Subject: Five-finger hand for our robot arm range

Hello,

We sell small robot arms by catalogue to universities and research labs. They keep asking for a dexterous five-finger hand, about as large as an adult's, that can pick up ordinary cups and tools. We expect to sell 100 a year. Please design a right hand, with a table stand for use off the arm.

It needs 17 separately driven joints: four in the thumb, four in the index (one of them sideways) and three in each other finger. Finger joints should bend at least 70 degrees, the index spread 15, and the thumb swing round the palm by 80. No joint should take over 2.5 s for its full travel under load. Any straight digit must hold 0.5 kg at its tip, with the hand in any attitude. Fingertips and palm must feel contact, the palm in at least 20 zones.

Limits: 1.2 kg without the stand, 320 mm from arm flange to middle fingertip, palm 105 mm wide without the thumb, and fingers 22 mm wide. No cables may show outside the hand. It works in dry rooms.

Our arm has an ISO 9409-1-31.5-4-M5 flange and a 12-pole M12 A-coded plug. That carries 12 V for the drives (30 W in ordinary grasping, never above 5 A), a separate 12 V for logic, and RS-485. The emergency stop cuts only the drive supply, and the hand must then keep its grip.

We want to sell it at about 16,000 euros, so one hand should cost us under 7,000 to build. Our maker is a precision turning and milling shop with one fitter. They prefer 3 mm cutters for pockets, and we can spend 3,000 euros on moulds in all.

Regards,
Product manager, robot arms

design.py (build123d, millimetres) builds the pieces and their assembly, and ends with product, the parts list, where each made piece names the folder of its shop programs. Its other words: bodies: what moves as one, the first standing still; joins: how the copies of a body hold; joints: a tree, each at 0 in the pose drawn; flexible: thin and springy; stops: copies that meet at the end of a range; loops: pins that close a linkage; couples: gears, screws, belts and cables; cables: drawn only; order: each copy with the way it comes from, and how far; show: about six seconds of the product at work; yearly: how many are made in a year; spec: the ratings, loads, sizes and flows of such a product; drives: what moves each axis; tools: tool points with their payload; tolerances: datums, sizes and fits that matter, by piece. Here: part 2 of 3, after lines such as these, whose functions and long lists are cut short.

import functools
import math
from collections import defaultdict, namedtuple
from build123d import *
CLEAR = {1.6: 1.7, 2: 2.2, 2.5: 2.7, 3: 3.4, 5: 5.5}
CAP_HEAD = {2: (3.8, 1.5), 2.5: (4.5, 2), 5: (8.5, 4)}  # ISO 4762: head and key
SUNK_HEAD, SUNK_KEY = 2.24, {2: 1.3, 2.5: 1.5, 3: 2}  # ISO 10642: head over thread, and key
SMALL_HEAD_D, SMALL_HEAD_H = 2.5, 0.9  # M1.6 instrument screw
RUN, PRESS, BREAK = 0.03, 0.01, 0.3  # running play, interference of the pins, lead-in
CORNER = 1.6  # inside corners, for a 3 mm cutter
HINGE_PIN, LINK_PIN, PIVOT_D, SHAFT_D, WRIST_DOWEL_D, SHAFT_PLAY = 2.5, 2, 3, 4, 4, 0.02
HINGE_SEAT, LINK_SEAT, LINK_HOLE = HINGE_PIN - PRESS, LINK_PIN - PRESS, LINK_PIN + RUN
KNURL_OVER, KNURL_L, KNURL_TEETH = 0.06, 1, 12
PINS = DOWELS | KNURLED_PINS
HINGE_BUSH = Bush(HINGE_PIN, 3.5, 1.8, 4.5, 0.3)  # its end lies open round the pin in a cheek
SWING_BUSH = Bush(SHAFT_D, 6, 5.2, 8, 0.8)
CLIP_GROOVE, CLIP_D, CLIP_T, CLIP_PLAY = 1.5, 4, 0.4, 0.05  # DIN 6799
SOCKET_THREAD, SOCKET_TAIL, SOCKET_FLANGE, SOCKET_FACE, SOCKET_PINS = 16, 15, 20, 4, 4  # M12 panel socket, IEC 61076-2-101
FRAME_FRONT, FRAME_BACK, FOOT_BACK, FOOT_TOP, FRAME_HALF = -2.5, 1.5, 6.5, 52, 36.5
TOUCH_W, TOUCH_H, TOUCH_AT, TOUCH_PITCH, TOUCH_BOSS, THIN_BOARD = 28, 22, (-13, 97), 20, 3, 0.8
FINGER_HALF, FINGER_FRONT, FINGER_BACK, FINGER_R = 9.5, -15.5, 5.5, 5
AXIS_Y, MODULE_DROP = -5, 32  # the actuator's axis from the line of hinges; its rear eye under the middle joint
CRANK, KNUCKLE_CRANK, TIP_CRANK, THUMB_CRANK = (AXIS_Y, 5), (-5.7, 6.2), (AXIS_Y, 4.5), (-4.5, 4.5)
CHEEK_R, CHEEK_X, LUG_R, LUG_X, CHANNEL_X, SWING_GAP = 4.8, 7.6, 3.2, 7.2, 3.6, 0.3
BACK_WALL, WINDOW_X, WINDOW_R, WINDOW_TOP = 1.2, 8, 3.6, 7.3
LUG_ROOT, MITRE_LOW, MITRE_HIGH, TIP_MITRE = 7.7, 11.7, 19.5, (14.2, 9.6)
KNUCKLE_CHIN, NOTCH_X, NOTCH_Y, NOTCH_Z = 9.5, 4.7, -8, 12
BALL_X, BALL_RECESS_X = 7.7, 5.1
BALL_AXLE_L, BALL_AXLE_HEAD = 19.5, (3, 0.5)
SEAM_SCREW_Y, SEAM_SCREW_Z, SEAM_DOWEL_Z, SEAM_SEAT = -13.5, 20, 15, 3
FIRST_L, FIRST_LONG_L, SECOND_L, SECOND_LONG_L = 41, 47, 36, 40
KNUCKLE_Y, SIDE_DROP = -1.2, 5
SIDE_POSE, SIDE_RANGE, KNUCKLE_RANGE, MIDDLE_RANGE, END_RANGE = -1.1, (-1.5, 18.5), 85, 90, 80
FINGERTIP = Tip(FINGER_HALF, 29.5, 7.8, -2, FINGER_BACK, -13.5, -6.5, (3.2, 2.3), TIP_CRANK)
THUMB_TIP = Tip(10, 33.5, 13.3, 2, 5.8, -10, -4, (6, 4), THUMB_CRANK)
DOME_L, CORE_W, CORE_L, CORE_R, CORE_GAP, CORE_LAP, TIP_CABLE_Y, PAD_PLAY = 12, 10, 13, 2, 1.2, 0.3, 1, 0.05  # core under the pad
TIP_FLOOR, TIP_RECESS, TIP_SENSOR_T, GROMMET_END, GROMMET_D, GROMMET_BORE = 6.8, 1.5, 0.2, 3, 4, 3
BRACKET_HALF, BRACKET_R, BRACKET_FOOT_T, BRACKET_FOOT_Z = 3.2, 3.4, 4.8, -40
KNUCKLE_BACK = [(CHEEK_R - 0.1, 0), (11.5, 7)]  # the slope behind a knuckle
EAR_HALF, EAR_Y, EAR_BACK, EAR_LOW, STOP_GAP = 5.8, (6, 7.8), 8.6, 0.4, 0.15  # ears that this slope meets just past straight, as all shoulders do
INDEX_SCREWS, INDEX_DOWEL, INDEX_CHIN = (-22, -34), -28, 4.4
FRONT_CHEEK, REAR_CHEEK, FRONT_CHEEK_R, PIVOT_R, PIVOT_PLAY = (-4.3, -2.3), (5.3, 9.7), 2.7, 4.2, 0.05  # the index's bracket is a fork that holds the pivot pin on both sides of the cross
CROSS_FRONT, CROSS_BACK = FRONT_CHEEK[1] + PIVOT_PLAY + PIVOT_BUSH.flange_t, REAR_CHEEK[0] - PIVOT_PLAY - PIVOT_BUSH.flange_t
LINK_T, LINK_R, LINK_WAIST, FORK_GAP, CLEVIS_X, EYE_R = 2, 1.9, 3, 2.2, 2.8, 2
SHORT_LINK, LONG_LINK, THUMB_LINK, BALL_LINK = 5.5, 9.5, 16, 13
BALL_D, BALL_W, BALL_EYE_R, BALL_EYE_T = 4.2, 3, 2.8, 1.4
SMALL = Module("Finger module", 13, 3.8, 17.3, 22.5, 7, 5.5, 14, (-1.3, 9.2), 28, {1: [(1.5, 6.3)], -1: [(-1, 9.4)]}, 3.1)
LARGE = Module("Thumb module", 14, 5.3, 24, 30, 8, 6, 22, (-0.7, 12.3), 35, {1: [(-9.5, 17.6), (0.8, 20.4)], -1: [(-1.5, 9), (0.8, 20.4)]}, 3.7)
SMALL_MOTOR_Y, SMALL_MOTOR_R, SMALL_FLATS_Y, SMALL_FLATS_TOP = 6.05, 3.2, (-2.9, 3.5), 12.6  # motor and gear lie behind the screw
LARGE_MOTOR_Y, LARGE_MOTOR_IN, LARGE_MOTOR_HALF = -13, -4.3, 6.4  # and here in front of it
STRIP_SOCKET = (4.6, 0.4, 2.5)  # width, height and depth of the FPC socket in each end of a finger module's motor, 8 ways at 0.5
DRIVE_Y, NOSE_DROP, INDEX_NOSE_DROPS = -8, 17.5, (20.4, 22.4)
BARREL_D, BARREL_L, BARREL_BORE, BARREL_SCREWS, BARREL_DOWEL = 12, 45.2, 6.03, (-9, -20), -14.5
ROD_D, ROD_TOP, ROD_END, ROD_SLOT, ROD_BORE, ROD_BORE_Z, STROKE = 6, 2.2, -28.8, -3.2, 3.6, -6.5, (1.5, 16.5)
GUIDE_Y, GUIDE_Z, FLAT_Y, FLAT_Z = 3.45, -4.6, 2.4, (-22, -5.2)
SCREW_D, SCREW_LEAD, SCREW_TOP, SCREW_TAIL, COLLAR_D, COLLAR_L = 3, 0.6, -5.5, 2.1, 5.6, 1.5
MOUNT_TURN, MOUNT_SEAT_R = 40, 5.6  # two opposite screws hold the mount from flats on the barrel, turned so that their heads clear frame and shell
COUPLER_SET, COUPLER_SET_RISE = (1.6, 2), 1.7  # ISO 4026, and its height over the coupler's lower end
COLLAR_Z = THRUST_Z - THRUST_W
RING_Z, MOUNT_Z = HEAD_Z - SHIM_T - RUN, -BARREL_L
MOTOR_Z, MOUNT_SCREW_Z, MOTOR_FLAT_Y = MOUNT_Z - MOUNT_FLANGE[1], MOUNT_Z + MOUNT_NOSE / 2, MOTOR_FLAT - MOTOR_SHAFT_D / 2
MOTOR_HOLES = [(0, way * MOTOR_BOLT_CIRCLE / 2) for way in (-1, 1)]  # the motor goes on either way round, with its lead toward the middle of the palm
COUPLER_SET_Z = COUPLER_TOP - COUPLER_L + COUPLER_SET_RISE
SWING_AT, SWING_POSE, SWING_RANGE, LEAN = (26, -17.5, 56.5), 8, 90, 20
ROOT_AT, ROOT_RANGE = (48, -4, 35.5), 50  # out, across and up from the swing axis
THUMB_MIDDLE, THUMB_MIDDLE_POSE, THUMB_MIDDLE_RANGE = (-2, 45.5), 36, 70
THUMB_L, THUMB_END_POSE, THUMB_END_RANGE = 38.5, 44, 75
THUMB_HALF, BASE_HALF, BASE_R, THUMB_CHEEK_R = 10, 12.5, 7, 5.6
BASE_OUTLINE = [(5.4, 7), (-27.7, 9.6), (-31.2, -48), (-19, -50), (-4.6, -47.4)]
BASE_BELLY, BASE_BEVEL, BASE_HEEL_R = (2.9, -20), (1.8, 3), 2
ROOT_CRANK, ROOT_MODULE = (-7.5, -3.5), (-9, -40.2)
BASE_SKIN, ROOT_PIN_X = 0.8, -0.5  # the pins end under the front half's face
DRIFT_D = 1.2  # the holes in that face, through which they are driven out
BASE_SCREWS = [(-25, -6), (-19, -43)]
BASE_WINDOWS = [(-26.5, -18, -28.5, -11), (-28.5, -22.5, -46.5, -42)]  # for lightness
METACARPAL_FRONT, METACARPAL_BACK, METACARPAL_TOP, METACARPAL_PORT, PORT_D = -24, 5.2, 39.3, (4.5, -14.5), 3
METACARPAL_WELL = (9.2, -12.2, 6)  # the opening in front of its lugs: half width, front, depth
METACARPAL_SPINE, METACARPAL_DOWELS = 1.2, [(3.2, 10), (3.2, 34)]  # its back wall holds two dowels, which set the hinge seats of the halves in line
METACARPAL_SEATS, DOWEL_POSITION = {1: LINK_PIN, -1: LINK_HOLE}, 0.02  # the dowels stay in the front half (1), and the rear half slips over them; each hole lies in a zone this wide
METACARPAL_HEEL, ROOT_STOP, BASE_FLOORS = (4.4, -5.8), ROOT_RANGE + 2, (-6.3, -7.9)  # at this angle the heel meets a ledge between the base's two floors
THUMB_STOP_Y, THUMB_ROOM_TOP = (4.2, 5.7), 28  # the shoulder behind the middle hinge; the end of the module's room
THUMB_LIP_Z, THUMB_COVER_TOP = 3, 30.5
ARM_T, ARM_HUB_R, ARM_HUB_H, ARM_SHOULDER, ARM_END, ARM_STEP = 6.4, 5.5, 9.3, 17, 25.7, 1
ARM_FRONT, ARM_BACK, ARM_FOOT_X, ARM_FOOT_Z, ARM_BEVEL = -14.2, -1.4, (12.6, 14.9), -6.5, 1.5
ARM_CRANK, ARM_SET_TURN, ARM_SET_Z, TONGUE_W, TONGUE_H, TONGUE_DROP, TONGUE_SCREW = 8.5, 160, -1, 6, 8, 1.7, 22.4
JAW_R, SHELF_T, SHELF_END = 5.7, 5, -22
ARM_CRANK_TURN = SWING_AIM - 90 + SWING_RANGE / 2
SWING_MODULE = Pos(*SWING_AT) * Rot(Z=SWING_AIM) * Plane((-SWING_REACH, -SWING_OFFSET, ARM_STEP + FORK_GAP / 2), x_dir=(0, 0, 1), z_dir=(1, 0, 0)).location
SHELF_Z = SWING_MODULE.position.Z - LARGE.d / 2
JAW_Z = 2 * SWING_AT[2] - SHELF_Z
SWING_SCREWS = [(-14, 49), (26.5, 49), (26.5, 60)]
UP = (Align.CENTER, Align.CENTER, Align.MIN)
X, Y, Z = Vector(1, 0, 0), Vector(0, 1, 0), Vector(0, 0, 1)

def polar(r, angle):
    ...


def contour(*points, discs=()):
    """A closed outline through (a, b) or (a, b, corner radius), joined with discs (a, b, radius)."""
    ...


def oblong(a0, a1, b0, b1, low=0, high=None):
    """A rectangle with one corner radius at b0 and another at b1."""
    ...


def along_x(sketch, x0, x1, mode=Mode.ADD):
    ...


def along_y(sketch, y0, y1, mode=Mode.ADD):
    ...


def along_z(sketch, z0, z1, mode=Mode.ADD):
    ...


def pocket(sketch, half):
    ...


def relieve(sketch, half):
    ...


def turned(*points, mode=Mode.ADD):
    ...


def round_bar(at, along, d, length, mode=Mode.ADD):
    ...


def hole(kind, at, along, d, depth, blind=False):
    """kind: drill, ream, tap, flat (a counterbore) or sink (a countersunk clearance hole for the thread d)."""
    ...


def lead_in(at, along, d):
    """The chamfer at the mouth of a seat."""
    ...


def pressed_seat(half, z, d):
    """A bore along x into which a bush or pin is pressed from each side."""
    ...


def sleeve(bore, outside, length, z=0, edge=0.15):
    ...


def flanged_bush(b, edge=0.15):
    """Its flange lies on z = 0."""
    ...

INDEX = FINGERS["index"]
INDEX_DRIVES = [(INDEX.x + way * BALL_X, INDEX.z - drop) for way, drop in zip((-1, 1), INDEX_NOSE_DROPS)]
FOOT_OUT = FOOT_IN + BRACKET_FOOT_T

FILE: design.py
# ================================================================ links and servo modules
def link(length):
    with BuildPart() as part:
        along_x(contour((-LINK_WAIST / 2, 0), (LINK_WAIST / 2, 0), (LINK_WAIST / 2, length), (-LINK_WAIST / 2, length), discs=[(0, 0, LINK_R), (0, length, LINK_R)]), -LINK_T / 2, LINK_T / 2)
        for z in (0, length):
            hole("ream", (LINK_T / 2, 0, z), -X, LINK_HOLE, LINK_T)
    return part.part


def make_short_link():
    return link(SHORT_LINK)


def make_long_link():
    return link(LONG_LINK)


def make_thumb_link():
    return link(THUMB_LINK)


def make_ball_link():
    with BuildPart() as part:
        along_x(contour((-1, 0), (1, 0), (1, BALL_LINK), (-1, BALL_LINK), discs=[(0, 0, BALL_EYE_R), (0, BALL_LINK, BALL_EYE_R)]), -BALL_EYE_T / 2, BALL_EYE_T / 2)
        round_bar((0, 0, 3.2), Z, 2.2, BALL_LINK - 6.4)
        with Locations((0, 0, 0), (0, 0, BALL_LINK)):
            Sphere((BALL_D + RUN) / 2, rotation=(0, 90, 0), mode=Mode.SUBTRACT)
    return part.part


def make_link_ball():
    with BuildPart() as ball:
        Sphere(BALL_D / 2)
        Box(BALL_D + 1, BALL_D + 1, BALL_W, mode=Mode.INTERSECT)
        Cylinder(LINK_HOLE / 2, BALL_D, mode=Mode.SUBTRACT)
    return ball.part


def module_ends(m):
    """The rear clevis of a servo module, the bore for its rod, and its threads."""
    along_x(contour((-EYE_R, 0), (EYE_R, 0), (EYE_R, m.neck), (-EYE_R, m.neck), discs=[(0, 0, EYE_R)]), -CLEVIS_X, CLEVIS_X)
    pocket(oblong(-3, 3, -3, 3.2), FORK_GAP / 2)
    round_bar((-CLEVIS_X, 0, 0), X, LINK_PIN, 2 * CLEVIS_X, Mode.SUBTRACT)
    round_bar((0, 0, m.nose), -Z, m.rod + 0.06, m.rod_l - m.stroke[0], Mode.SUBTRACT)
    for way, places in m.holes.items():
        for y, z in places:
            round_bar((way * m.d / 2, y, z), X * -way, 2.5, m.tapped, Mode.SUBTRACT)


def make_finger_module():
    m, r = SMALL, SMALL.d / 2
    with BuildPart() as case:
        turned((0, m.neck), (r - 0.8, m.neck), (r, m.neck + 0.8), (r, m.body - 0.9), (r - 0.5, m.body), (5.4, m.body), (5.4, m.body + 1), (5.1, m.body + 1.3), (4.6, m.body + 1.3), (4.6, m.body + 2.7),
               (m.collar / 2, m.body + 3), (m.collar / 2, m.nose - BREAK), (m.collar / 2 - BREAK, m.nose), (0, m.nose))
        along_z(oblong(-r, r, *SMALL_FLATS_Y), m.neck, SMALL_FLATS_TOP)
        round_bar((0, SMALL_MOTOR_Y, m.neck), Z, 2 * SMALL_MOTOR_R, m.motor_top - m.neck)
        width, height, depth = STRIP_SOCKET
        with Locations((0, SMALL_MOTOR_Y, m.neck), (0, SMALL_MOTOR_Y, m.motor_top)):
            Box(width, height, 2 * depth, mode=Mode.SUBTRACT)
        module_ends(m)
    return case.part


def make_thumb_module():
    m, r = LARGE, LARGE.d / 2
    with BuildPart() as case:
        along_z(oblong(-r, r, LARGE_MOTOR_Y, r, 2, 5.5), m.neck, m.body)
        turned((0, m.body), (m.collar / 2, m.body), (m.collar / 2, m.nose - BREAK), (m.collar / 2 - BREAK, m.nose), (0, m.nose))
        along_z(oblong(-LARGE_MOTOR_HALF, LARGE_MOTOR_HALF, LARGE_MOTOR_Y, LARGE_MOTOR_IN, 2), m.body, m.motor_top)
        module_ends(m)
    return case.part


def module_rod(m):
    with BuildPart() as rod:
        turned((0, -m.rod_l), (m.rod / 2, -m.rod_l), (m.rod / 2, EYE_R - BREAK), (m.rod / 2 - BREAK, EYE_R), (0, EYE_R))
        pocket(oblong(-4, 4, -2.3, 3), FORK_GAP / 2)
        round_bar((-4, 0, 0), X, LINK_PIN, 8, Mode.SUBTRACT)
    return rod.part


def make_finger_module_rod():
    return module_rod(SMALL)


def make_thumb_module_rod():
    return module_rod(LARGE)


# ================================================================ phalanges
SEAT = SMALL.d / 2 + 0.05  # half the room for a finger module


def lug_top(y, length):
    """Outline of a phalanx's upper end, from its back over the hinge to the root of the lugs."""
    return [(y + FINGER_BACK + 1, length), (y - LUG_R, length), (y - LUG_R, length - LUG_ROOT, CORNER)]


def hollow_phalanx(y, length, z, floor, nose):
    """The room from floor to nose of the module at z, the channel for its motor, and the recesses for the next link's cheeks. The upper hinge lies at y."""
    for half, start in ((SMALL.d / 2, floor), (WINDOW_X, z + SMALL_FLATS_TOP)):
        along_z(oblong(-half, half, y + AXIS_Y - SEAT, y - LUG_R - 0.4, WINDOW_R, 0), start, length, Mode.SUBTRACT)
    pocket(oblong(y + AXIS_Y - 2, y + AXIS_Y + SEAT, floor, nose, CORNER), SMALL.d / 2)
    pocket(oblong(y + AXIS_Y - 2.6, y + FINGER_BACK - BACK_WALL, -6, length + 6), CHANNEL_X)
    relieve(contour((y - LUG_R - 3, length - LUG_ROOT - 3), (y, length - LUG_ROOT + LUG_R), (y, length), (y - LUG_R - 3, length), discs=[(y, length, CHEEK_R + SWING_GAP)]) & oblong(-20, 20, length - LUG_ROOT, length + 9), LUG_X)


def lug_room():
    """Between a link's lower cheeks: the room in which the lugs of the link below swing."""
    r = LUG_R + 0.4
    return contour((-18, -7), (10, -7), (10, 0.15), (r, 0.15), (r, r, 3.3), (-1, r, 1), (-1, WINDOW_TOP, CORNER), (-7, WINDOW_TOP), (-18, WINDOW_TOP + 5.9))


def module_z(length):
    """Where a first phalanx has its module's rear eye."""
    return length - MODULE_DROP


@functools.cache
def first_phalanx(length, index):
    y, half = -AXIS_Y, (FINGER_BACK - FINGER_FRONT) / 2
    with BuildPart() as body:
        along_z(oblong(-FINGER_HALF, FINGER_HALF, -half, half, FINGER_R), -6, length + 6)
        along_x(contour((-half - 1, KNUCKLE_CHIN + 1.7), (-7.3, 4, 3), (-CHEEK_R + 0.1, 0.5), *KNUCKLE_BACK, *lug_top(y, length), (-half - 1, length - MITRE_HIGH - 1),
                        discs=[(0, 0, CHEEK_R), (y, length, LUG_R)]), -10, 10, Mode.INTERSECT)
        hollow_phalanx(y, length, module_z(length), module_z(length) + SMALL.neck - 0.2, length - 10.5)
        pocket(oblong(-12, 0, -6, INDEX_CHIN if index else BRACKET_R + SWING_GAP), CHANNEL_X)
        if index:
            relieve(contour((-12, -6), (-2.4, -6), (-2.4, NOTCH_Z, 3.2), (-12, NOTCH_Z)), BALL_RECESS_X)
            crank_y, crank_z = KNUCKLE_CRANK
            boss = contour((crank_y, crank_z - 1.6), (0, crank_z - 1.6), (0, crank_z + 1.6), (crank_y, crank_z + 1.6), discs=[(*KNUCKLE_CRANK, 1.6)])
            along_x(boss, BALL_RECESS_X, BALL_X - BALL_W / 2)
            along_x(boss, BALL_W / 2 - BALL_X, -BALL_RECESS_X)
        else:
            pocket(oblong(-13, NOTCH_Y, 0, NOTCH_Z, 0, CORNER), NOTCH_X)
            pocket(oblong(-13, 0, 0, KNUCKLE_CRANK[1] + 2.6), FORK_GAP / 2)
    return body.part


@functools.cache
def second_phalanx(length):
    with BuildPart() as body:
        along_z(oblong(-FINGER_HALF, FINGER_HALF, FINGER_FRONT, FINGER_BACK, FINGER_R), -6, length + 6)
        along_x(contour((FINGER_FRONT - 1, MITRE_LOW + 1), (FINGER_FRONT + MITRE_LOW - 0.15, 0.15), (FINGER_BACK + 1, 0.15), *lug_top(0, length), (AXIS_Y - SEAT + 0.1, length - TIP_MITRE[1]),
                        (FINGER_FRONT - 1, length - TIP_MITRE[0] - 1.1), discs=[(0, 0, CHEEK_R), (0, length, LUG_R)]), -10, 10, Mode.INTERSECT)
        hollow_phalanx(0, length, CRANK[1], WINDOW_TOP - 0.3, SECOND_L - 10.5)
        pocket(lug_room(), CHEEK_X)
    return body.part


def module_screws(m, side, y, z):
    """Where the screws on one side meet a module whose rear eye lies at y, z."""
    return [(y + dy, z + dz) for dy, dz in m.holes[side]]


def half_of(body, side, at=0):
    add(body)
    split(bisect_by=Plane.YZ.offset(at), keep=Keep.TOP if side > 0 else Keep.BOTTOM)


def phalanx_holes(side, y, length, z):
    """In the left (-1) or right (1) half: the upper hinge's seat, the screw of the module at z, and the seam's dowel and screw."""
    out, seam_y = X * side, y + SEAM_SCREW_Y
    hole("ream", (0, y, length), out, HINGE_SEAT, FINGER_HALF)
    lead_in((side * LUG_X, y, length), -out, HINGE_SEAT)
    for place in module_screws(SMALL, side, y + AXIS_Y, z):
        hole("sink", (side * FINGER_HALF, *place), -out, 2.5, FINGER_HALF - SMALL.d / 2)
    hole("ream", (0, seam_y, SEAM_DOWEL_Z), out, LINK_PIN, 2.7, blind=True)
    if side > 0:
        hole("tap", (0, seam_y, SEAM_SCREW_Z), out, 1.6, 3.7, blind=True)
    else:
        hole("drill", (0, seam_y, SEAM_SCREW_Z), out, CLEAR[1.6], SEAM_SEAT)
        hole("flat", (-FINGER_HALF, seam_y, SEAM_SCREW_Z), X, SMALL_HEAD_D + 0.2, FINGER_HALF - SEAM_SEAT)


def cheek_seat(side, half):
    """A cheek's seat for its bush."""
    hole("ream", (side * CHEEK_X, 0, 0), X * side, HINGE_BUSH.d, half - CHEEK_X)
    lead_in((side * CHEEK_X, 0, 0), X * side, HINGE_BUSH.d)


def first_half(length, side, index=False):
    with BuildPart() as half:
        half_of(first_phalanx(length, index), side)
        phalanx_holes(side, -AXIS_Y, length, module_z(length))
        hole("ream", (0, 0, 0), X * side, HINGE_PIN if side > 0 else HINGE_SEAT, FINGER_HALF)
        hole("ream", (0, *KNUCKLE_CRANK), X * side, LINK_PIN if side > 0 else LINK_SEAT, FINGER_HALF)
    return half.part


def second_half(length, side):
    with BuildPart() as half:
        half_of(second_phalanx(length), side)
        phalanx_holes(side, 0, length, CRANK[1])
        cheek_seat(side, FINGER_HALF)
    return half.part


def make_proximal_left():
    return first_half(FIRST_L, -1)


def make_proximal_right():
    return first_half(FIRST_L, 1)


def make_long_proximal_left():
    return first_half(FIRST_LONG_L, -1)


def make_long_proximal_right():
    return first_half(FIRST_LONG_L, 1)


def make_index_proximal_left():
    return first_half(FIRST_L, -1, index=True)


def make_index_proximal_right():
    return first_half(FIRST_L, 1, index=True)


def make_medial_left():
    return second_half(SECOND_L, -1)


def make_medial_right():
    return second_half(SECOND_L, 1)


def make_long_medial_left():
    return second_half(SECOND_LONG_L, -1)


def make_long_medial_right():
    return second_half(SECOND_LONG_L, 1)


# ================================================================ tips
def hoop(z, half, seat, crown, full):
    """A D-shaped section that stands on the seat; full: 2 for an ellipse, more for a squarer one."""
    handle = min((8 * 2 ** (-1 / full) - 4) / 3, 1)
    quarters = [Edge.make_bezier(*[(side * half * a, seat + (crown - seat) * b, z) for a, b in ((1, 0), (1, handle), (handle, 1), (0, 1))][::side]) for side in (1, -1)]
    return Face(Wire([*quarters, Edge.make_line((-half, seat, z), (half, seat, z))]))


def dome(tip, crown, full):
    """The sections that round a tip off."""
    return [hoop(tip.length - DOME_L * (1 - s), tip.half * c, tip.seat, tip.seat + (crown - tip.seat) * c ** (2 / full), full) for c, s in (polar(1, a) for a in (0, 12, 24, 36, 48, 60, 72, 83))]


def core_outline(tip, grow=0):
    return oblong(-CORE_W / 2 - grow, CORE_W / 2 + grow, tip.block - CORE_LAP, tip.block + CORE_GAP + CORE_L + grow, 0, CORE_R + grow)


def tip_body(tip, outline, cheek_r, corner):
    """Base block with cheeks and crank lugs, the nail, and the core that carries board and pad."""
    start, (crank_y, crank_z) = tip.length - DOME_L, tip.crank
    with BuildPart() as body:
        along_z(oblong(-tip.half, tip.half, crank_y - 4.8, tip.back, min(corner, 2.5), corner), -7, tip.block)
        along_x(contour(*outline, discs=[(0, 0, cheek_r)]), -11, 11, Mode.INTERSECT)
        pocket(contour((-18, -7), (10, -7), (10, 0.15), (LUG_R + 0.4, 0.15), (LUG_R + 0.4, TIP_FLOOR), (-18, TIP_FLOOR)), CHEEK_X)
        for x in (-CLEVIS_X, FORK_GAP / 2):
            along_x(contour((crank_y - EYE_R, crank_z), (crank_y + EYE_R, crank_z), (crank_y + EYE_R, WINDOW_TOP), (crank_y - EYE_R, WINDOW_TOP), discs=[(*tip.crank, EYE_R)]), x, x + CLEVIS_X - FORK_GAP / 2)
        root, end = tip.nail_n
        loft([hoop(tip.block + (start - tip.block) * k / 3, tip.half - 0.05 * (k == 0), tip.seat, tip.back - 0.05 - 0.05 * k * k, root + (end - root) * k / 3) for k in range(3)] + dome(tip, tip.back - 0.5, end))
        along_y(core_outline(tip), tip.core, tip.seat + 0.5)
        along_y(oblong(-3.6, 3.6, tip.block + TIP_RECESS, tip.block + CORE_L, CORNER), tip.core, TIP_CABLE_Y + 1, Mode.SUBTRACT)
        if tip is THUMB_TIP:
            pocket(oblong(0, 10, -7, THUMB_LIP_Z), CHEEK_X)
            hole("drill", (tip.half, 1.6, 3), -X, 1.2, tip.half - CHEEK_X)
        hole("ream", (tip.half, 0, 0), -X, HINGE_BUSH.d, 2 * tip.half)
        hole("drill", (-tip.half, *tip.crank), X, CLEAR[2], tip.half - CHEEK_X)
        hole("ream", (-tip.half, *tip.crank), X, LINK_PIN, tip.half + CLEVIS_X + 1)
        hole("flat", (0, TIP_CABLE_Y, TIP_FLOOR), Z, GROMMET_D + 0.1, tip.block + GROMMET_END - TIP_FLOOR)
    return body.part


def tip_pad(tip, swell):
    """swell: half width, crown and fullness of the first three sections."""
    start = tip.length - DOME_L
    with BuildPart() as pad:
        loft([hoop(tip.block + (start - tip.block) * k / 3, half, tip.seat, crown, full) for k, (half, crown, full) in enumerate(swell)] + dome(tip, tip.pad, 2.3))
        along_y(core_outline(tip, PAD_PLAY), tip.core - THIN_BOARD - TIP_SENSOR_T, tip.seat + 1, Mode.SUBTRACT)
    return pad.part


def make_grommet(tip):
    return sleeve(GROMMET_BORE, GROMMET_D, tip.block + GROMMET_END - TIP_FLOOR)


def make_fingertip():
    return tip_body(FINGERTIP, [(-CHEEK_R + 0.05, 0.15), (7, 0.15), (7, 9), (-9.5, 9), (-9.5, 7), (-7.2, 3.6)], CHEEK_R, FINGER_R)


def make_finger_pad():
    return tip_pad(FINGERTIP, [(8.9, -9.3, 3.4), (9.4, -12.1, 2.9), (9.5, -13.3, 2.5)])


def make_thumb_tip():
    return tip_body(THUMB_TIP, [(-THUMB_CHEEK_R + 0.05, 0.15), (7, 0.15), (7, 14), (-8, 14), (-9.2, 10.8, 2), (-6.5, 6.8, 3), (-6.5, 3.6, 6)], THUMB_CHEEK_R, 1.2)


def make_thumb_pad():
    return tip_pad(THUMB_TIP, [(9.8, -8.1, 3.4), (10, -9.4, 2.9), (10, -9.9, 2.5)])


# ================================================================ thumb
LEANING, ARM_SET_WAY = Rot(X=LEAN), Vector(*polar(1, ARM_SET_TURN))
TONGUE_SEAT, BASE_SEAT = 0.8, 6  # screw heads, behind the housing's seam
TONGUE_ACROSS = ROOT_AT[1] + TONGUE_SEAT - TONGUE_W / 2
TONGUE_AT = Vector(0, TONGUE_ACROSS, -TONGUE_ACROSS * math.tan(math.radians(LEAN)) - TONGUE_DROP)  # in the leaning plane
TONGUE_Y, TONGUE_Z = TONGUE_SCREW - ROOT_AT[0], TONGUE_AT.Z - ROOT_AT[2]
LEAD_WAY_DEEP, LEAD_WAY_Y, LEAD_WAY_Z = 3.8, -15.5, -40.6  # under the tongue

def make_swing_arm():
    pin, top, (foot_back, foot_front) = polar(ARM_CRANK, ARM_CRANK_TURN), ARM_T / 2, ARM_FOOT_X
    with BuildPart() as arm:
        along_z(contour(polar(ARM_HUB_R, 218), (2, -11.5, 3), (9, ARM_FRONT, 6), (ARM_SHOULDER, ARM_FRONT), (ARM_SHOULDER, ARM_BACK), (foot_back, ARM_BACK), polar(ARM_HUB_R, 58)), -top, top)
        along_z(contour((foot_front, ARM_FRONT), (ARM_SHOULDER, ARM_FRONT), (ARM_SHOULDER, ARM_BACK), (foot_back, ARM_BACK)), ARM_FOOT_Z, -top)
        Cylinder(ARM_HUB_R, ARM_HUB_H)
        along_z(contour((-6, -3.2), (7.5, -4.9, 2.2), (6.2, -15), (-6, -15)), ARM_STEP, ARM_T, Mode.SUBTRACT)
        for z, way in ((top, -1), (ARM_FOOT_Z, 1)):
            along_x(contour((ARM_FRONT, z + way * ARM_BEVEL), (ARM_FRONT + ARM_BEVEL, z), (ARM_FRONT, z)), 0, ARM_SHOULDER, Mode.SUBTRACT)
        with Locations(LEANING * Pos(TONGUE_AT + X * (ARM_SHOULDER + ARM_END) / 2)):
            Box(ARM_END - ARM_SHOULDER, TONGUE_W, TONGUE_H - RUN)
        hole("ream", (0, 0, ARM_HUB_H / 2), -Z, SHAFT_D + SHAFT_PLAY, ARM_HUB_H)
        lead_in((0, 0, ARM_HUB_H / 2), -Z, SHAFT_D)
        hole("tap", (*polar(ARM_HUB_R, ARM_SET_TURN), ARM_SET_Z), -ARM_SET_WAY, 3, ARM_HUB_R - SHAFT_D / 2 + 0.7)
        hole("ream", (*pin, ARM_STEP), -Z, LINK_PIN, ARM_STEP + top)
        hole("drill", spot(LEANING, TONGUE_SCREW, ROOT_AT[1] + TONGUE_SEAT, TONGUE_AT.Z), toward(LEANING, -Y), CLEAR[2.5], TONGUE_W)
    return arm.part


SWING_PIN_L, SWING_PIN_HEAD = 6, (3.6, 0.7)


def make_swing_pin():
    journal, seat, (head, high) = LINK_PIN / 2, (LINK_PIN + PRESS) / 2, SWING_PIN_HEAD
    with BuildPart() as pin:
        turned((0, high), (head / 2 - 0.2, high), (head / 2, high - 0.2), (head / 2, 0), (journal, 0), (journal, -FORK_GAP), (seat, -FORK_GAP), (seat, BREAK - SWING_PIN_L),
               (journal - 0.15, -SWING_PIN_L), (0, -SWING_PIN_L))
    return pin.part


SHELF_SCREWS = [tuple((SWING_MODULE * Pos(0, y, z)).position)[:2] for y, z in LARGE.holes[-1]]


def make_swing_bracket():
    x, y, _ = SWING_AT
    low, top = SHELF_Z - SHELF_T, JAW_Z + SHELF_T
    with BuildPart() as bracket:
        along_z(contour((x - JAW_R, y), (x + JAW_R, y), (x + JAW_R, FRAME_FRONT), (x - JAW_R, FRAME_FRONT), discs=[(x, y, JAW_R)]), low, top)
        along_z(contour((SHELF_END, FRAME_FRONT), (SHELF_END, -24, 3), (0, -24, 3), (8, -11, 6), (x - JAW_R, -11, 3.2), (x - JAW_R, y), (x, y), (x, FRAME_FRONT)), low, SHELF_Z)
        along_x(oblong(-30, y + 6, SHELF_Z, JAW_Z), x - 10, x + 10, Mode.SUBTRACT)
        hole("ream", (x, y, top), -Z, SWING_BUSH.d, top - low)
        for z, way in ((top, -Z), (low, Z)):
            lead_in((x, y, z), way, SWING_BUSH.d)
        for sx, sy in SHELF_SCREWS:
            hole("sink", (sx, sy, low), Z, 2.5, SHELF_T)
        for sx, sz in SWING_SCREWS:
            hole("tap", (sx, FRAME_FRONT, sz), -Y, 2, 6, blind=True)
    return bracket.part


def make_swing_bush():
    return flanged_bush(SWING_BUSH)


def large_room(y):
    return oblong(-LARGE.d / 2, LARGE.d / 2, y + LARGE_MOTOR_Y - 0.1, y + LARGE.d / 2 + 0.1, 0, 5)


@functools.cache
def thumb_base():
    (y, z), front = ROOT_MODULE, ROOT_MODULE[0] + LARGE_MOTOR_Y - 0.1
    inner, (cos, sin) = THUMB_HALF + HINGE_BUSH.flange_t + 0.1, polar(1, ROOT_STOP)
    ledge_top, ledge_foot = [((METACARPAL_HEEL[1] - floor * cos) / sin, floor) for floor in BASE_FLOORS]
    with BuildPart() as body:
        with BuildSketch(Plane.YZ) as side:
            with BuildLine():
                Polyline(*BASE_OUTLINE)
                ThreePointArc(BASE_OUTLINE[-1], BASE_BELLY, BASE_OUTLINE[0])
            make_face()
            fillet(side.vertices().sort_by_distance((*BASE_OUTLINE[-1], 0))[0], BASE_HEEL_R)
        extrude(amount=BASE_HALF, both=True)
        fillet([e for e in body.faces().sort_by(Axis.Y)[0].edges() if abs(e.center().X) > 1], BASE_R)
        top = body.faces().sort_by(Axis.Z)[-1]
        chamfer(top.edges().sort_by(Axis.Y)[:-1], *BASE_BEVEL, reference=top)
        along_z(oblong(-inner, inner, METACARPAL_FRONT - 0.4, 10, FINGER_R, 0), -1, 15, Mode.SUBTRACT)
        pocket(contour((-19, 2), (-19, BASE_FLOORS[0], CORNER), ledge_top, (*ledge_foot, CORNER), (10, BASE_FLOORS[1]), (10, 2)), inner)
        along_z(large_room(y), z + LARGE.neck - 1.2, z + LARGE.body + 1.6, Mode.SUBTRACT)
        pocket(oblong(y - 3, y + 3, z - 3, z + 10, CORNER), CLEVIS_X + 0.1)
        pocket(contour((front, z + LARGE.body - 2), (y + 7, z + LARGE.body - 2), (y + 11, -12, 3), (y + 11, 0), (front, 0)), LARGE.d / 2)
        pocket(oblong(front, y + 7.1, z + 9, z + LARGE.body - 3, CORNER), BASE_HALF - 1.5)
        for window in BASE_WINDOWS:
            pocket(oblong(*window, CORNER), BASE_HALF - 4.5)
        along_x(oblong(-35, y - 11, TONGUE_Z - TONGUE_H / 2, TONGUE_Z + TONGUE_H / 2, CORNER), 0, TONGUE_W - TONGUE_SEAT, Mode.SUBTRACT)
        along_x(oblong(-35, LEAD_WAY_Y, LEAD_WAY_Z, TONGUE_Z + TONGUE_H / 2 + 0.5, CORNER, 0), -LEAD_WAY_DEEP, 0, Mode.SUBTRACT)
    return body.part


def thumb_base_half(side):
    out = X * side
    with BuildPart() as half:
        half_of(thumb_base(), side)
        if side > 0:
            hole("flat", (0, 0, 0), out, HINGE_PIN + 0.05, BASE_HALF - BASE_SKIN)
            hole("ream", (0, *ROOT_MODULE), out, LINK_PIN, PINS["Crank pin"][1] / 2 + 0.5, blind=True)
            for place in ((0, 0), ROOT_MODULE):
                hole("drill", (BASE_HALF, *place), -out, DRIFT_D, 2.5)
            hole("tap", (TONGUE_W - TONGUE_SEAT, TONGUE_Y, TONGUE_Z), out, 2.5, 4.7, blind=True)
            for y, z in BASE_SCREWS:
                hole("tap", (0, y, z), out, 2, 5, blind=True)
        else:
            hole("ream", (0, 0, 0), out, HINGE_SEAT, BASE_HALF)
            hole("ream", (0, *ROOT_MODULE), out, LINK_SEAT, BASE_HALF)
            for y, z in BASE_SCREWS:
                hole("drill", (0, y, z), out, CLEAR[2], BASE_SEAT)
            for seat, y, z in [(LEAD_WAY_DEEP - 0.5, TONGUE_Y, TONGUE_Z)] + [(BASE_SEAT, *place) for place in BASE_SCREWS]:
                hole("flat", (-BASE_HALF, y, z), X, CAP_HEAD[2.5][0] + 0.3, BASE_HALF - seat)
    return half.part


def make_thumb_base_front():
    return thumb_base_half(1)


def make_thumb_base_rear():
    return thumb_base_half(-1)


@functools.cache
def metacarpal():
    (y, z), (hinge_y, hinge_z), top = ROOT_CRANK, THUMB_MIDDLE, METACARPAL_TOP
    stop_front, stop_back = (hinge_y + dy for dy in THUMB_STOP_Y)
    well_half, well_front, well_deep = METACARPAL_WELL
    with BuildPart() as body:
        along_z(oblong(-THUMB_HALF, THUMB_HALF, METACARPAL_FRONT, METACARPAL_BACK + 1, FINGER_R, 0), -7, hinge_z + 5)
        along_x(contour((METACARPAL_FRONT - 1, 2.5), (-10, METACARPAL_HEEL[1], 2), METACARPAL_HEEL, (METACARPAL_BACK, 0.5), (METACARPAL_BACK, top - 1.5), (stop_back, top), (stop_back, hinge_z),
                        (hinge_y - LUG_R, hinge_z), (hinge_y - LUG_R, top), (-8.8, top), (METACARPAL_FRONT - 1, 32.8), discs=[(hinge_y, hinge_z, LUG_R)]), -11, 11, Mode.INTERSECT)
        relieve(oblong(-12, 8, top, hinge_z + 6), LUG_X)
        along_z(large_room(y), -7, z + LARGE.body + 1.6, Mode.SUBTRACT)
        pocket(oblong(y - 8, y + 4.3, 10, z + LARGE.nose + 1.8, CORNER), LARGE.collar / 2 + 0.2)
        pocket(contour((y - 4.3, -7), (3, -7), (3, 4, 4), (METACARPAL_SPINE, 8), (METACARPAL_SPINE, top - 3), (stop_front, top, 4), (stop_front, hinge_z + 6), (y - 4.3, hinge_z + 6)), CHANNEL_X)
        pocket(oblong(well_front, hinge_y - LUG_R, top - well_deep, hinge_z, CORNER, 0), well_half)
        pocket(oblong(y + LARGE_MOTOR_Y - 0.1, y + LARGE_MOTOR_IN + 0.1, 10, z + LARGE.motor_top + 1.3, CORNER), LARGE.d / 2)
    return body.part


def metacarpal_half(side):
    out = X * side
    with BuildPart() as half:
        half_of(metacarpal(), side)
        for x, place, d in ((THUMB_HALF, (0, 0), HINGE_BUSH.d), (LUG_X, THUMB_MIDDLE, HINGE_SEAT)):
            hole("ream", (0, *place), out, d, THUMB_HALF)
            lead_in((side * x, *place), -out, d)
        for place in METACARPAL_DOWELS:
            hole("ream", (0, *place), out, METACARPAL_SEATS[side], PINS["Short dowel"][1] / 2 + 0.2, blind=True)
            lead_in((0, *place), out, METACARPAL_SEATS[side])
        if side > 0:
            hole("drill", (*METACARPAL_PORT, METACARPAL_TOP), -Z, PORT_D, 9)
        else:
            hole("drill", (0, *ROOT_CRANK), out, CLEAR[2], THUMB_HALF)  # lets the link's pin in
        for y, z in module_screws(LARGE, side, *ROOT_CRANK):
            hole("sink", (side * THUMB_HALF, y, z), -out, 2.5, THUMB_HALF - LARGE.d / 2 + 0.5)
    return half.part


def make_metacarpal_front():
    return metacarpal_half(1)


def make_metacarpal_rear():
    return metacarpal_half(-1)


THUMB_ROOM_Y = (THUMB_CRANK[0] - SEAT, THUMB_CRANK[0] + SMALL_MOTOR_Y + SMALL_MOTOR_R + 0.05)
CHEEK_SLOT = ((1.2, 3.6), 3.6, 1.7, -35)  # middle, length, width, slant
THUMB_ARCH = [(THUMB_CHEEK_R, STOP_GAP), (8.3, 20), (5.8, THUMB_L)]
THUMB_LIP = [(THUMB_CHEEK_R, THUMB_L + THUMB_LIP_Z - STOP_GAP), (0, THUMB_L + THUMB_LIP_Z - STOP_GAP)]
THUMB_BELLY = [(-LUG_R, THUMB_L - 6.3), (-7.2, THUMB_L - 6.3), (-12.8, 28.4), (-15, 12.5), (-8, 4.6), (-4, 0.15)]


@functools.cache
def thumb_phalanx():
    with BuildPart() as body:
        with BuildSketch(Plane.YZ) as side:
            with BuildLine():
                ThreePointArc(*THUMB_ARCH)
                Polyline(THUMB_ARCH[-1], *THUMB_LIP, (-LUG_R, THUMB_L), *THUMB_BELLY, THUMB_ARCH[0])
            make_face()
            fillet(side.vertices().sort_by_distance((*THUMB_BELLY[0], 0))[0], CORNER)
            Circle(THUMB_CHEEK_R)
            with Locations((0, THUMB_L)):
                Circle(LUG_R)
        extrude(amount=THUMB_HALF, both=True)
        chamfer([e for e in body.faces().sort_by(Axis.Y)[0].edges() if abs(e.center().X) > 1], 1)
        relieve(contour((-8, THUMB_L - 6.3), (0, THUMB_L - 6.3), (3, THUMB_L - 5), (3, THUMB_L - 1.5), (8, THUMB_L - 1.5), (8, THUMB_L + 4), (-8, THUMB_L + 4),
                        discs=[(0, THUMB_L, THUMB_CHEEK_R + SWING_GAP)]), LUG_X)
        pocket(lug_room(), CHEEK_X)
        along_x(oblong(*THUMB_ROOM_Y, -3, THUMB_ROOM_TOP, CORNER), -CHEEK_X, SMALL.d / 2, Mode.SUBTRACT)
        along_z(oblong(-CHANNEL_X, CHANNEL_X, -9, THUMB_ROOM_Y[1], CORNER), 20, THUMB_L + 6, Mode.SUBTRACT)
        along_x(oblong(-20, 20, THUMB_COVER_TOP, THUMB_L + 6), -THUMB_HALF, -CHEEK_X, Mode.SUBTRACT)
    return body.part


def make_thumb_phalanx():
    with BuildPart() as body:
        half_of(thumb_phalanx(), 1, -CHEEK_X)
        with BuildSketch(Plane.YZ.offset(SMALL.d / 2)):
            with Locations(CHEEK_SLOT[0]):
                SlotOverall(*CHEEK_SLOT[1:])
        extrude(amount=THUMB_HALF, mode=Mode.SUBTRACT)
        cheek_seat(1, THUMB_HALF)
        pressed_seat(LUG_X, THUMB_L, HINGE_SEAT)
        for place in module_screws(SMALL, 1, *THUMB_CRANK):
            hole("sink", (THUMB_HALF, *place), -X, 2.5, THUMB_HALF - SMALL.d / 2)
    return body.part


def make_thumb_cover():
    """Its spigot fills the mouth of the module's room."""
    with BuildPart() as cover:
        half_of(thumb_phalanx(), -1, -CHEEK_X)
        along_x(oblong(THUMB_ROOM_Y[0] + RUN, THUMB_ROOM_Y[1] - RUN, 11, THUMB_ROOM_TOP - RUN, 2), -CHEEK_X, -SMALL.d / 2)
        cheek_seat(-1, THUMB_HALF)
        for place in module_screws(SMALL, -1, *THUMB_CRANK):
            hole("sink", (-THUMB_HALF, *place), X, 2.5, THUMB_HALF - SMALL.d / 2)
    return cover.part


# ================================================================ standard parts
def make_pin(d, length):
    with BuildPart() as pin:
        Cylinder(d / 2, length, align=UP)
        chamfer(pin.edges().filter_by(GeomType.CIRCLE), d / 10)
    return pin.part


def make_knurled_pin(d, length):
    end = length - d / 10
    with BuildPart() as pin:
        add(make_pin(d, length))
        along_z(contour(*[polar((d + KNURL_OVER * (-1) ** k) / 2, 180 * k / KNURL_TEETH) for k in range(2 * KNURL_TEETH)]), end - KNURL_L, end)
    return pin.part


BALL_SPAN = 2 * BALL_X + BALL_W


def make_ball_axle():
    r, (head, high), groove = LINK_PIN / 2, BALL_AXLE_HEAD, -BALL_SPAN - CLIP_T - CLIP_PLAY
    with BuildPart() as pin:
        turned((0, high), (head / 2, high), (head / 2, 0), (r, 0), (r, -BALL_SPAN), (CLIP_GROOVE / 2, -BALL_SPAN), (CLIP_GROOVE / 2, groove), (r, groove), (r, 0.2 - BALL_AXLE_L),
               (r - 0.2, -BALL_AXLE_L), (0, -BALL_AXLE_L))
    return pin.part


def make_axle_clip():
    with BuildPart() as clip:
        with BuildSketch():
            Circle(CLIP_D / 2)
            Circle(CLIP_GROOVE / 2, mode=Mode.SUBTRACT)
            Rectangle(CLIP_D, 0.85 * CLIP_GROOVE, align=(Align.MIN, Align.CENTER), mode=Mode.SUBTRACT)
        extrude(amount=CLIP_T)
    return clip.part


def hexagon_socket(z, key, depth):
    with BuildSketch(Plane.XY.offset(z), mode=Mode.PRIVATE) as socket:
        RegularPolygon(key / 2, 6, major_radius=False)
    extrude(socket.sketch, -depth, mode=Mode.SUBTRACT)


def make_cap_screw(d, length):
    head, key = CAP_HEAD[d]
    with BuildPart() as screw:
        turned((0, d), (head / 2 - d / 10, d), (head / 2, 0.9 * d), (head / 2, 0), (d / 2, 0), (d / 2, d / 8 - length), (3 * d / 8, -length), (0, -length))
        hexagon_socket(d, key, 0.55 * d)
    return screw.part


def make_sunk_screw(d, length):
    with BuildPart() as screw:
        turned((0, 0), (SUNK_HEAD * d / 2, 0), (d / 2, (1 - SUNK_HEAD) * d / 2), (d / 2, d / 10 - length), (0.4 * d, -length), (0, -length))
        hexagon_socket(0, SUNK_KEY[d], 0.44 * d)
    return screw.part


def make_set_screw(d, length):
    with BuildPart() as screw:
        turned((0, 0), (d / 2, 0), (d / 2, 0.12 * d - length), (0.38 * d, -length), (0, -length))
        hexagon_socket(0, d / 2, 0.39 * d)
    return screw.part


def make_small_screw(length):
    with BuildPart() as screw:
        turned((0, SMALL_HEAD_H), (SMALL_HEAD_D / 2, SMALL_HEAD_H, BREAK), (SMALL_HEAD_D / 2, 0), (0.8, 0), (0.8, 0.2 - length), (0.6, -length), (0, -length))
        pocket(oblong(-0.2, 0.2, SMALL_HEAD_H / 2, 2), 2)
    return screw.part


def make_socket():
    with BuildPart() as socket:
        turned((0, 3.5), (4.2, 3.5), (4.2, -5), (6, -5), (6, SOCKET_FACE), (SOCKET_FLANGE / 2 - 0.4, SOCKET_FACE), (SOCKET_FLANGE / 2, SOCKET_FACE - 0.4), (SOCKET_FLANGE / 2, 0),
               (SOCKET_THREAD / 2, 0), (SOCKET_THREAD / 2, -SOCKET_TAIL), (0, -SOCKET_TAIL))
        along_z(oblong(-0.45, 0.45, 3.8, 4.5), -5, 4, Mode.SUBTRACT)
        for x, y in [polar(1.2, 90 + k * 120) for k in range(3)] + [polar(3.15, 110 + k * 40) for k in range(9)]:
            round_bar((x, y, 3.5), -Z, 0.65, 8, Mode.SUBTRACT)
            round_bar((x, y, -SOCKET_TAIL), -Z, 0.8, SOCKET_PINS)
    return socket.part


# ================================================================ where each copy sits, how it moves, and the order of assembly
PLACES, BODIES = defaultdict(list), defaultdict(list, palm=[])
JOINS, JOINTS, STOPS, LOOPS, COUPLES, MOTORS, CABLES, TOOLS, ORDER = [], [], [], [], [], [], [], [], []
WORLD = Location()


def spot(frame, *point):
    return (frame * Pos(*point)).position


def toward(frame, way):
    return spot(frame, *way) - frame.position


def aim(at, way):
    """The place whose z points that way."""
    return Plane(Vector(at), z_dir=way).location


def put(piece, body, place, *held):
    """Places a copy and gives its name. held: a kind of join, and the copies that it joins."""
    PLACES[piece].append(place)
    copy = f"{piece}-{len(PLACES[piece])}"
    BODIES[body].append(copy)
    JOINS.extend([copy, other, held[0]] for other in held[1:])
    return copy


def step(copies, frame=WORLD, way=None, travel=0):
    return {"put": [copies] if isinstance(copies, str) else list(copies)} | ({"from": toward(frame, way), "travel": travel} if travel else {})


def group(name, *steps):
    ORDER.append({"group": name, "steps": list(steps)})
    return "@" + name


def screws(piece, body, frame, seats, way, travel=25):
    """Screws whose heads look that way, and their step."""
    return step([put(piece, body, frame * aim(seat, way)) for seat in seats], frame, way, travel)


def cross_pin(piece, body, frame, y, z, seat, way=X, x=0, travel=0, knurl_first=False):
    """A pin that is pressed across a link, and its step."""
    length, top = PINS[piece][1], -way if knurl_first else way
    return step(put(piece, body, frame * aim(Vector(x, y, z) - top * length / 2, top), "press", seat), frame, way, travel or length + 4)


def dowel(piece, x, y, z):
    """A pin that is pressed into the palm frame from behind, until its end lies at y."""
    return step(put(piece, "palm", aim((x, y, z), -Y), "press", "Palm frame-1"), WORLD, Y, 15)


def bush(body, frame, x, side, seat):
    """A hinge bush whose flange lies on the face at x and looks to that side, and its step."""
    return step(put("Hinge bush", body, frame * aim((x, 0, 0), X * -side), "press", seat), frame, X * side, 8)


def cheek_bush(body, frame, side, seat):
    """A cheek takes its bush from the inside."""
    return bush(body, frame, side * CHEEK_X, -side, seat) | {"path": [toward(frame, X * -side) * 3, toward(frame, -Z) * 12]}


def hinge(name, on, moves, frame, axis=X, span=None, kind="hinge"):
    JOINTS.append({"name": name, "type": kind, "on": on, "moves": moves, "at": frame.position, "axis": toward(frame, axis)} | ({"range": list(span)} if span else {}))


# Thrust in N, rated and peak, and mm a second at the rated thrust. The greased knuckle screw takes 0.32 N mm for each newton.
KNUCKLE_THRUST, SMALL_THRUST, LARGE_THRUST = (92, 160, 6.4), (65, 130, 5.8), (140, 200, 5.7)


def rating(thrust, lever, mean_lever):
    """N m rated, N m peak and degrees a second. lever: the shortest in the joint's range."""
    rated, peak, speed = thrust
    return round(rated * lever / 1000, 2), round(peak * lever / 1000, 2), round(math.degrees(speed / mean_lever))


RATINGS = {"MCP": rating(KNUCKLE_THRUST, 6.4, 7.7), "index side": rating(KNUCKLE_THRUST, BALL_X, BALL_X), "PIP": rating(SMALL_THRUST, 5, 6.4), "DIP": rating(SMALL_THRUST, 5, 6.2),
           "thumb swing": rating(LARGE_THRUST, 5.7, 7.7), "thumb root": rating(LARGE_THRUST, 6.5, 8), "thumb MCP": rating(LARGE_THRUST, 4.7, 5.9), "thumb IP": rating(SMALL_THRUST, 4.5, 5.9)}


def motor(joint, by, **more):
    rated, peak, speed = RATINGS.get(joint) or RATINGS[joint.split()[-1]]
    MOTORS.append({"joint": joint, "by": by, "rated": rated, "peak": peak, "speed": speed, "brake": False} | more)


def slider_crank(name, parent, child, frame, crank, length, stroke, ball=False):
    """A rod along the frame's z, and its link to the crank pin. Gives the places of rod and link."""
    to = spot(frame.inverse(), *crank)
    out = to.Z - math.sqrt(length ** 2 - to.X ** 2 - to.Y ** 2)
    rod, way = frame * Pos(0, 0, out), to - Z * out
    hinge(f"{name} stroke", parent, f"{name} rod", rod, Z, [round(end - out, 2) for end in stroke], "slide")
    if ball:
        hinge(f"{name} link", f"{name} rod", f"{name} link", rod, Z, (-18, 18), "ball")
    else:
        hinge(f"{name} link", f"{name} rod", f"{name} link", rod)
    LOOPS.append({"between": [f"{name} link", child], "at": crank, "axis": toward(frame, X)} | ({"type": "ball"} if ball else {}))
    return rod, rod * Plane((0, 0, 0), x_dir=Y.cross(way), z_dir=way).location


LINKS = {SHORT_LINK: "Short link", LONG_LINK: "Long link", THUMB_LINK: "Thumb link"}


def servo(name, m, parent, child, frame, crank, length):
    """A servo module with its link. Gives the case and the group."""
    rod_at, link_at = slider_crank(name, parent, child, frame, crank, length, [m.nose + end for end in m.stroke])
    case, rod = put(m.name, parent, frame), put(m.name + " rod", f"{name} rod", rod_at)
    motor(name, [case, rod])
    return case, group(f"{name} drive", step([case, rod]), step(put(LINKS[length], f"{name} link", link_at), frame, Z, 8), cross_pin("Short pin", f"{name} rod", rod_at, 0, 0, rod))


def mounted_motor(name, spindle, frame):
    """A gear motor with the mount on its front and the coupler on its shaft. The key reaches the set screw through the mount's slot. Gives motor and shaft, and the group."""
    unit = [put("Gear motor", "palm", frame), put("Gear motor shaft", spindle, frame)]
    return unit, group(f"{name} motor", step(unit), step(put("Motor mount", "palm", frame), frame, Z, 10), screws("Motor screw", "palm", frame, [(x, y, MOUNT_Z) for x, y in MOTOR_HOLES], Z, 10),
                       step(put("Coupler", spindle, frame), frame, Z, 10), screws("Set screw M1.6x2", spindle, frame, [(0, MOTOR_FLAT_Y + COUPLER_SET[1], COUPLER_SET_Z)], Y, 8))


def knuckle_drive(name, child, x, z, crank, ball=False):
    """One of the five screw drives in the palm. Gives motor and shaft, and the group."""
    frame, rod_body, spindle = Pos(x, DRIVE_Y, z), f"{name} rod", f"{name} screw"
    rod_at, link_at = slider_crank(name, "palm", child, frame, crank, BALL_LINK if ball else LONG_LINK, STROKE, ball)
    hinge(spindle, "palm", spindle, frame * Pos(0, 0, COLLAR_Z), Z)
    mount_at = frame * Rot(Z=MOUNT_TURN)
    barrel, rod, screw = put("Barrel", "palm", frame), put("Index push rod" if ball else "Push rod", rod_body, rod_at), put("Lead screw", spindle, mount_at)
    nut = put("Drive nut", rod_body, rod_at)
    unit, motor_set = mounted_motor(name, spindle, mount_at)
    COUPLES.append({"follows": spindle, "drive": f"{name} stroke", "ratio": -360 / SCREW_LEAD, "between": [screw, nut]})
    races = [frame * aim((0, 0, COLLAR_Z), Z), frame * aim((0, 0, COLLAR_Z - COLLAR_L), -Z)]
    spindle_set = group(spindle, step(screw), *[step([put("Thrust inner ring", spindle, at), put("Thrust outer ring", "palm", at)], at, Z, 30) for at in races])
    if ball:
        eye = [put("Ball link", f"{name} link", link_at), put("Link ball", rod_body, rod_at * Rot(Y=90)), put("Link ball", child, aim(crank, toward(Rot(Y=SIDE_POSE), X)))]
        pin = cross_pin("Ball pin", rod_body, rod_at, 0, 0, rod)
    else:
        eye, pin = [put("Long link", f"{name} link", link_at)], cross_pin("Short pin", rod_body, rod_at, 0, 0, rod)
    rod_set = group(rod_body, step(rod), step(nut, frame, -Z, 8), step(eye, frame, Z, 8), pin)
    return unit, group(f"{name} drive", step(barrel), step(put("Rod bush", "palm", frame, "press", barrel), frame, Z, 6), step(spindle_set, frame, -Z, 42),
                       step(put("Shim ring", "palm", frame * Pos(0, 0, RING_Z)), frame, -Z, 12), step(put("Bearing ring", "palm", frame), frame, -Z, 12), step(rod_set, frame, Z, 30),
                       cross_pin("Guide pin", "palm", frame, GUIDE_Y, GUIDE_Z, barrel, -X), step(motor_set, frame, -Z, 10),
                       *[screws("Motor screw", "palm", mount_at, [(way * MOUNT_SEAT_R, 0, MOUNT_SCREW_Z)], X * way, 8) for way in (-1, 1)])


def phalanx(body, kind, frame, y, z, cheeks=False):
    """Two halves close round the module at z, once its strips are plugged in, and are screwed to it and to each other. Gives the halves by their side, and the steps."""
    halves = {-1: put(f"{kind} left", body, frame), 1: put(f"{kind} right", body, frame)}
    fitted = {side: [cheek_bush(body, frame, side, half)] if cheeks else [] for side, half in halves.items()}
    fitted[-1].append(cross_pin("Short pin", body, frame, y + SEAM_SCREW_Y, SEAM_DOWEL_Z, halves[-1], knurl_first=True))
    return halves, [*[step(group(f"{body} half {side}", step(half), *fitted[side]) if fitted[side] else half, frame, X * side, 14) for side, half in halves.items()],
                    screws("Seam screw", body, frame, [(-SEAM_SEAT, y + SEAM_SCREW_Y, SEAM_SCREW_Z)], -X, 15),
                    *[screws("Sunk screw M2.5x5", body, frame, [(side * FINGER_HALF, *at) for at in module_screws(SMALL, side, y + AXIS_Y, z)], X * side) for side in halves]]


def stub_pins(body, frame, lugs):
    """The steps that press a stub pin into each lug, which leaves the hinge's axis free for the cable."""
    middle = FINGER_HALF - PINS["Stub pin"][1] / 2
    return [cross_pin("Stub pin", body, frame, 0, 0, lug, X * side, side * middle) for side, lug in lugs.items()]


def hang_module(drive, body, frame, crank, case):
    """The steps that pin a bare module to the link below it. Its sockets lie in the open, and take their strips now."""
    return [step(drive, frame, Z, 8), cross_pin("Short pin", body, frame, *crank, case, -X, travel=12)]


def fit_tip(body, below, tip, pieces, frame, lugs):
    """The steps that thread a tip over its strip and pin it on. Its board is plugged in outside the recess, then bonded, and the film and the pad over it."""
    core = put(pieces[0], body, frame)
    board_at = frame * Pos(0, tip.core, tip.block + CORE_GAP + CORE_L / 2) * Rot(X=90)
    circuit = put("Tip board", body, board_at, "glue", core)
    film = put("Tip sensor", body, board_at * Pos(0, 0, THIN_BOARD), "glue", circuit)
    TOOLS.append({"on": core, "at": spot(frame, 0, tip.pad, tip.length - 10), "payload_kg": 0.5})
    grommet = put(pieces[2], body, frame * Pos(0, TIP_CABLE_Y, TIP_FLOOR), "glue", core)
    built = group(body, step(core), *[cheek_bush(body, frame, side, core) for side in (-1, 1)], step(grommet, frame, -Z, 22))
    return [step(built, frame, Z, 16), *stub_pins(below, frame, lugs), cross_pin("Short pin", body, frame, *tip.crank, core, -X, travel=18),
            step(circuit, frame, -Y, 8), step(film, frame, -Y, 8), step(put(pieces[1], body, frame, "glue", core), frame, -Y, 14)]


FRAMES = {}  # of each digit's links

def finger(name, f):
    """Builds a finger with its knuckle. Gives the steps that mount it on the palm frame."""
    first, second, end = (f"{name} {link}" for link in ("proximal", "medial", "tip"))
    index, root = f is INDEX, Pos(f.x, KNUCKLE_Y, f.z)
    swung = root * Pos(0, 0, -SIDE_DROP) * Rot(Y=SIDE_POSE * index) * Pos(0, 0, SIDE_DROP)
    one = swung * Rot(X=f.pose[0])
    two = one * Pos(0, -AXIS_Y, f.first) * Rot(X=f.pose[1])
    three = two * Pos(0, 0, f.second) * Rot(X=f.pose[2])
    FRAMES.update({first: one, second: two, end: three})
    if index:
        hinge("index side", "palm", "index cross", root * Pos(0, (CROSS_FRONT + CROSS_BACK) / 2, -SIDE_DROP), Y, [a - SIDE_POSE for a in SIDE_RANGE])
    for joint, on, moves, pose, span in zip(("MCP", "PIP", "DIP"), ("index cross" if index else "palm", first, second), (first, second, end), f.pose, (KNUCKLE_RANGE, MIDDLE_RANGE, END_RANGE)):
        hinge(f"{name} {joint}", on, moves, FRAMES[moves], X, (-pose, span - pose))
    long = f.second > SECOND_L
    _, drive = servo(f"{name} PIP", SMALL, first, second, one * Pos(0, 0, module_z(f.first)), spot(two, 0, *CRANK), SHORT_LINK)
    lower, close_lower = phalanx(first, "Index proximal" if index else "Long proximal" if f.first > FIRST_L else "Proximal", one, -AXIS_Y, module_z(f.first))
    case, end_drive = servo(f"{name} DIP", SMALL, second, end, two * Pos(0, *CRANK), spot(three, 0, *TIP_CRANK), LONG_LINK if long else SHORT_LINK)
    upper, close_upper = phalanx(second, "Long medial" if long else "Medial", two, 0, CRANK[1], cheeks=True)
    digit = group(f"{name} finger", step(drive), *close_lower, *stub_pins(first, two, lower), *hang_module(end_drive, second, two, CRANK, case), *close_upper,
                  *fit_tip(end, second, FINGERTIP, ("Fingertip", "Finger pad", "Finger grommet"), three, upper))
    if not index:
        unit, drive = knuckle_drive(f"{name} MCP", first, f.x, f.z - NOSE_DROP, spot(one, 0, *KNUCKLE_CRANK))
        motor(f"{name} MCP", unit)
        post = put("Knuckle bracket", "palm", root)
        post_set = group(f"{name} bracket", step(post), *[bush("palm", root, side * BRACKET_HALF, side, post) for side in (-1, 1)])
        built = group(f"{name} ray", step(digit), step(drive, root, -Z, 15), cross_pin("Crank pin", first, one, *KNUCKLE_CRANK, lower[-1]),
                      step(post_set, root, (Y - Z * 2).normalized(), 20), cross_pin("Hinge pin", first, one, 0, 0, lower[-1]))
        return [step(built, root, Z, 80), dowel("Long dowel", *spot(root, 0, FOOT_OUT, BARREL_DOWEL - NOSE_DROP)),
                screws("Screw M2x10", "palm", root, [(0, FOOT_OUT, z - NOSE_DROP) for z in BARREL_SCREWS], Y)]
    post, cross = put("Index bracket", "palm", root), put("Index cross", "index cross", swung)
    STOPS.extend({"joint": "index side", "at": end - SIDE_POSE, "between": [cross, post]} for end in SIDE_RANGE)
    cross_set = group("index cross", step(cross), *[bush("index cross", swung, side * BRACKET_HALF, side, cross) for side in (-1, 1)],
                      *[step(put("Pivot bush", "index cross", root * aim((0, y, -SIDE_DROP), -way), "press", cross), root, way, 8) for y, way in ((CROSS_FRONT, -Y), (CROSS_BACK, Y))])
    post_set = group("index knuckle", step(post), step(cross_set, root, Z, 12), step(put("Pivot pin", "palm", root * aim((0, FRONT_CHEEK[0], -SIDE_DROP), Y), "press", post), root, Y, 18))
    steps = [dowel("Short dowel", f.x, FRAME_FRONT + PINS["Short dowel"][1], f.z + INDEX_DOWEL), step(post_set, root, Y, 20),
             screws("Screw M2x8", "palm", root, [(0, FOOT_OUT, z) for z in INDEX_SCREWS], Y)]
    for side, way, (x, z) in zip(("inner", "outer"), (-1, 1), INDEX_DRIVES):
        unit, drive = knuckle_drive(f"index {side}", first, x, z, spot(one, way * BALL_X, *KNUCKLE_CRANK), ball=True)
        steps += [dowel("Short dowel", x, FRAME_BACK, z + BARREL_DOWEL), step(drive, root, -Y, 20), screws("Screw M2x6", "palm", WORLD, [(x, FRAME_BACK, z + dz) for dz in BARREL_SCREWS], Y)]
        if way < 0:
            motor("index MCP", unit, **{"with": "index side"})
        else:
            motor("index side", unit, **{"with": "index MCP"})
    axle = put("Ball axle", first, one * aim((BALL_SPAN / 2, *KNUCKLE_CRANK), X), "press", lower[-1])
    clip = put("Axle clip", first, one * Plane((-BALL_SPAN / 2 - CLIP_PLAY, *KNUCKLE_CRANK), x_dir=Y, z_dir=-X).location)
    return steps + [step(digit, one, Z, 16), cross_pin("Hinge pin", first, one, 0, 0, lower[-1]), step(axle, one, X, 24), step(clip, one, -Y, 12)]
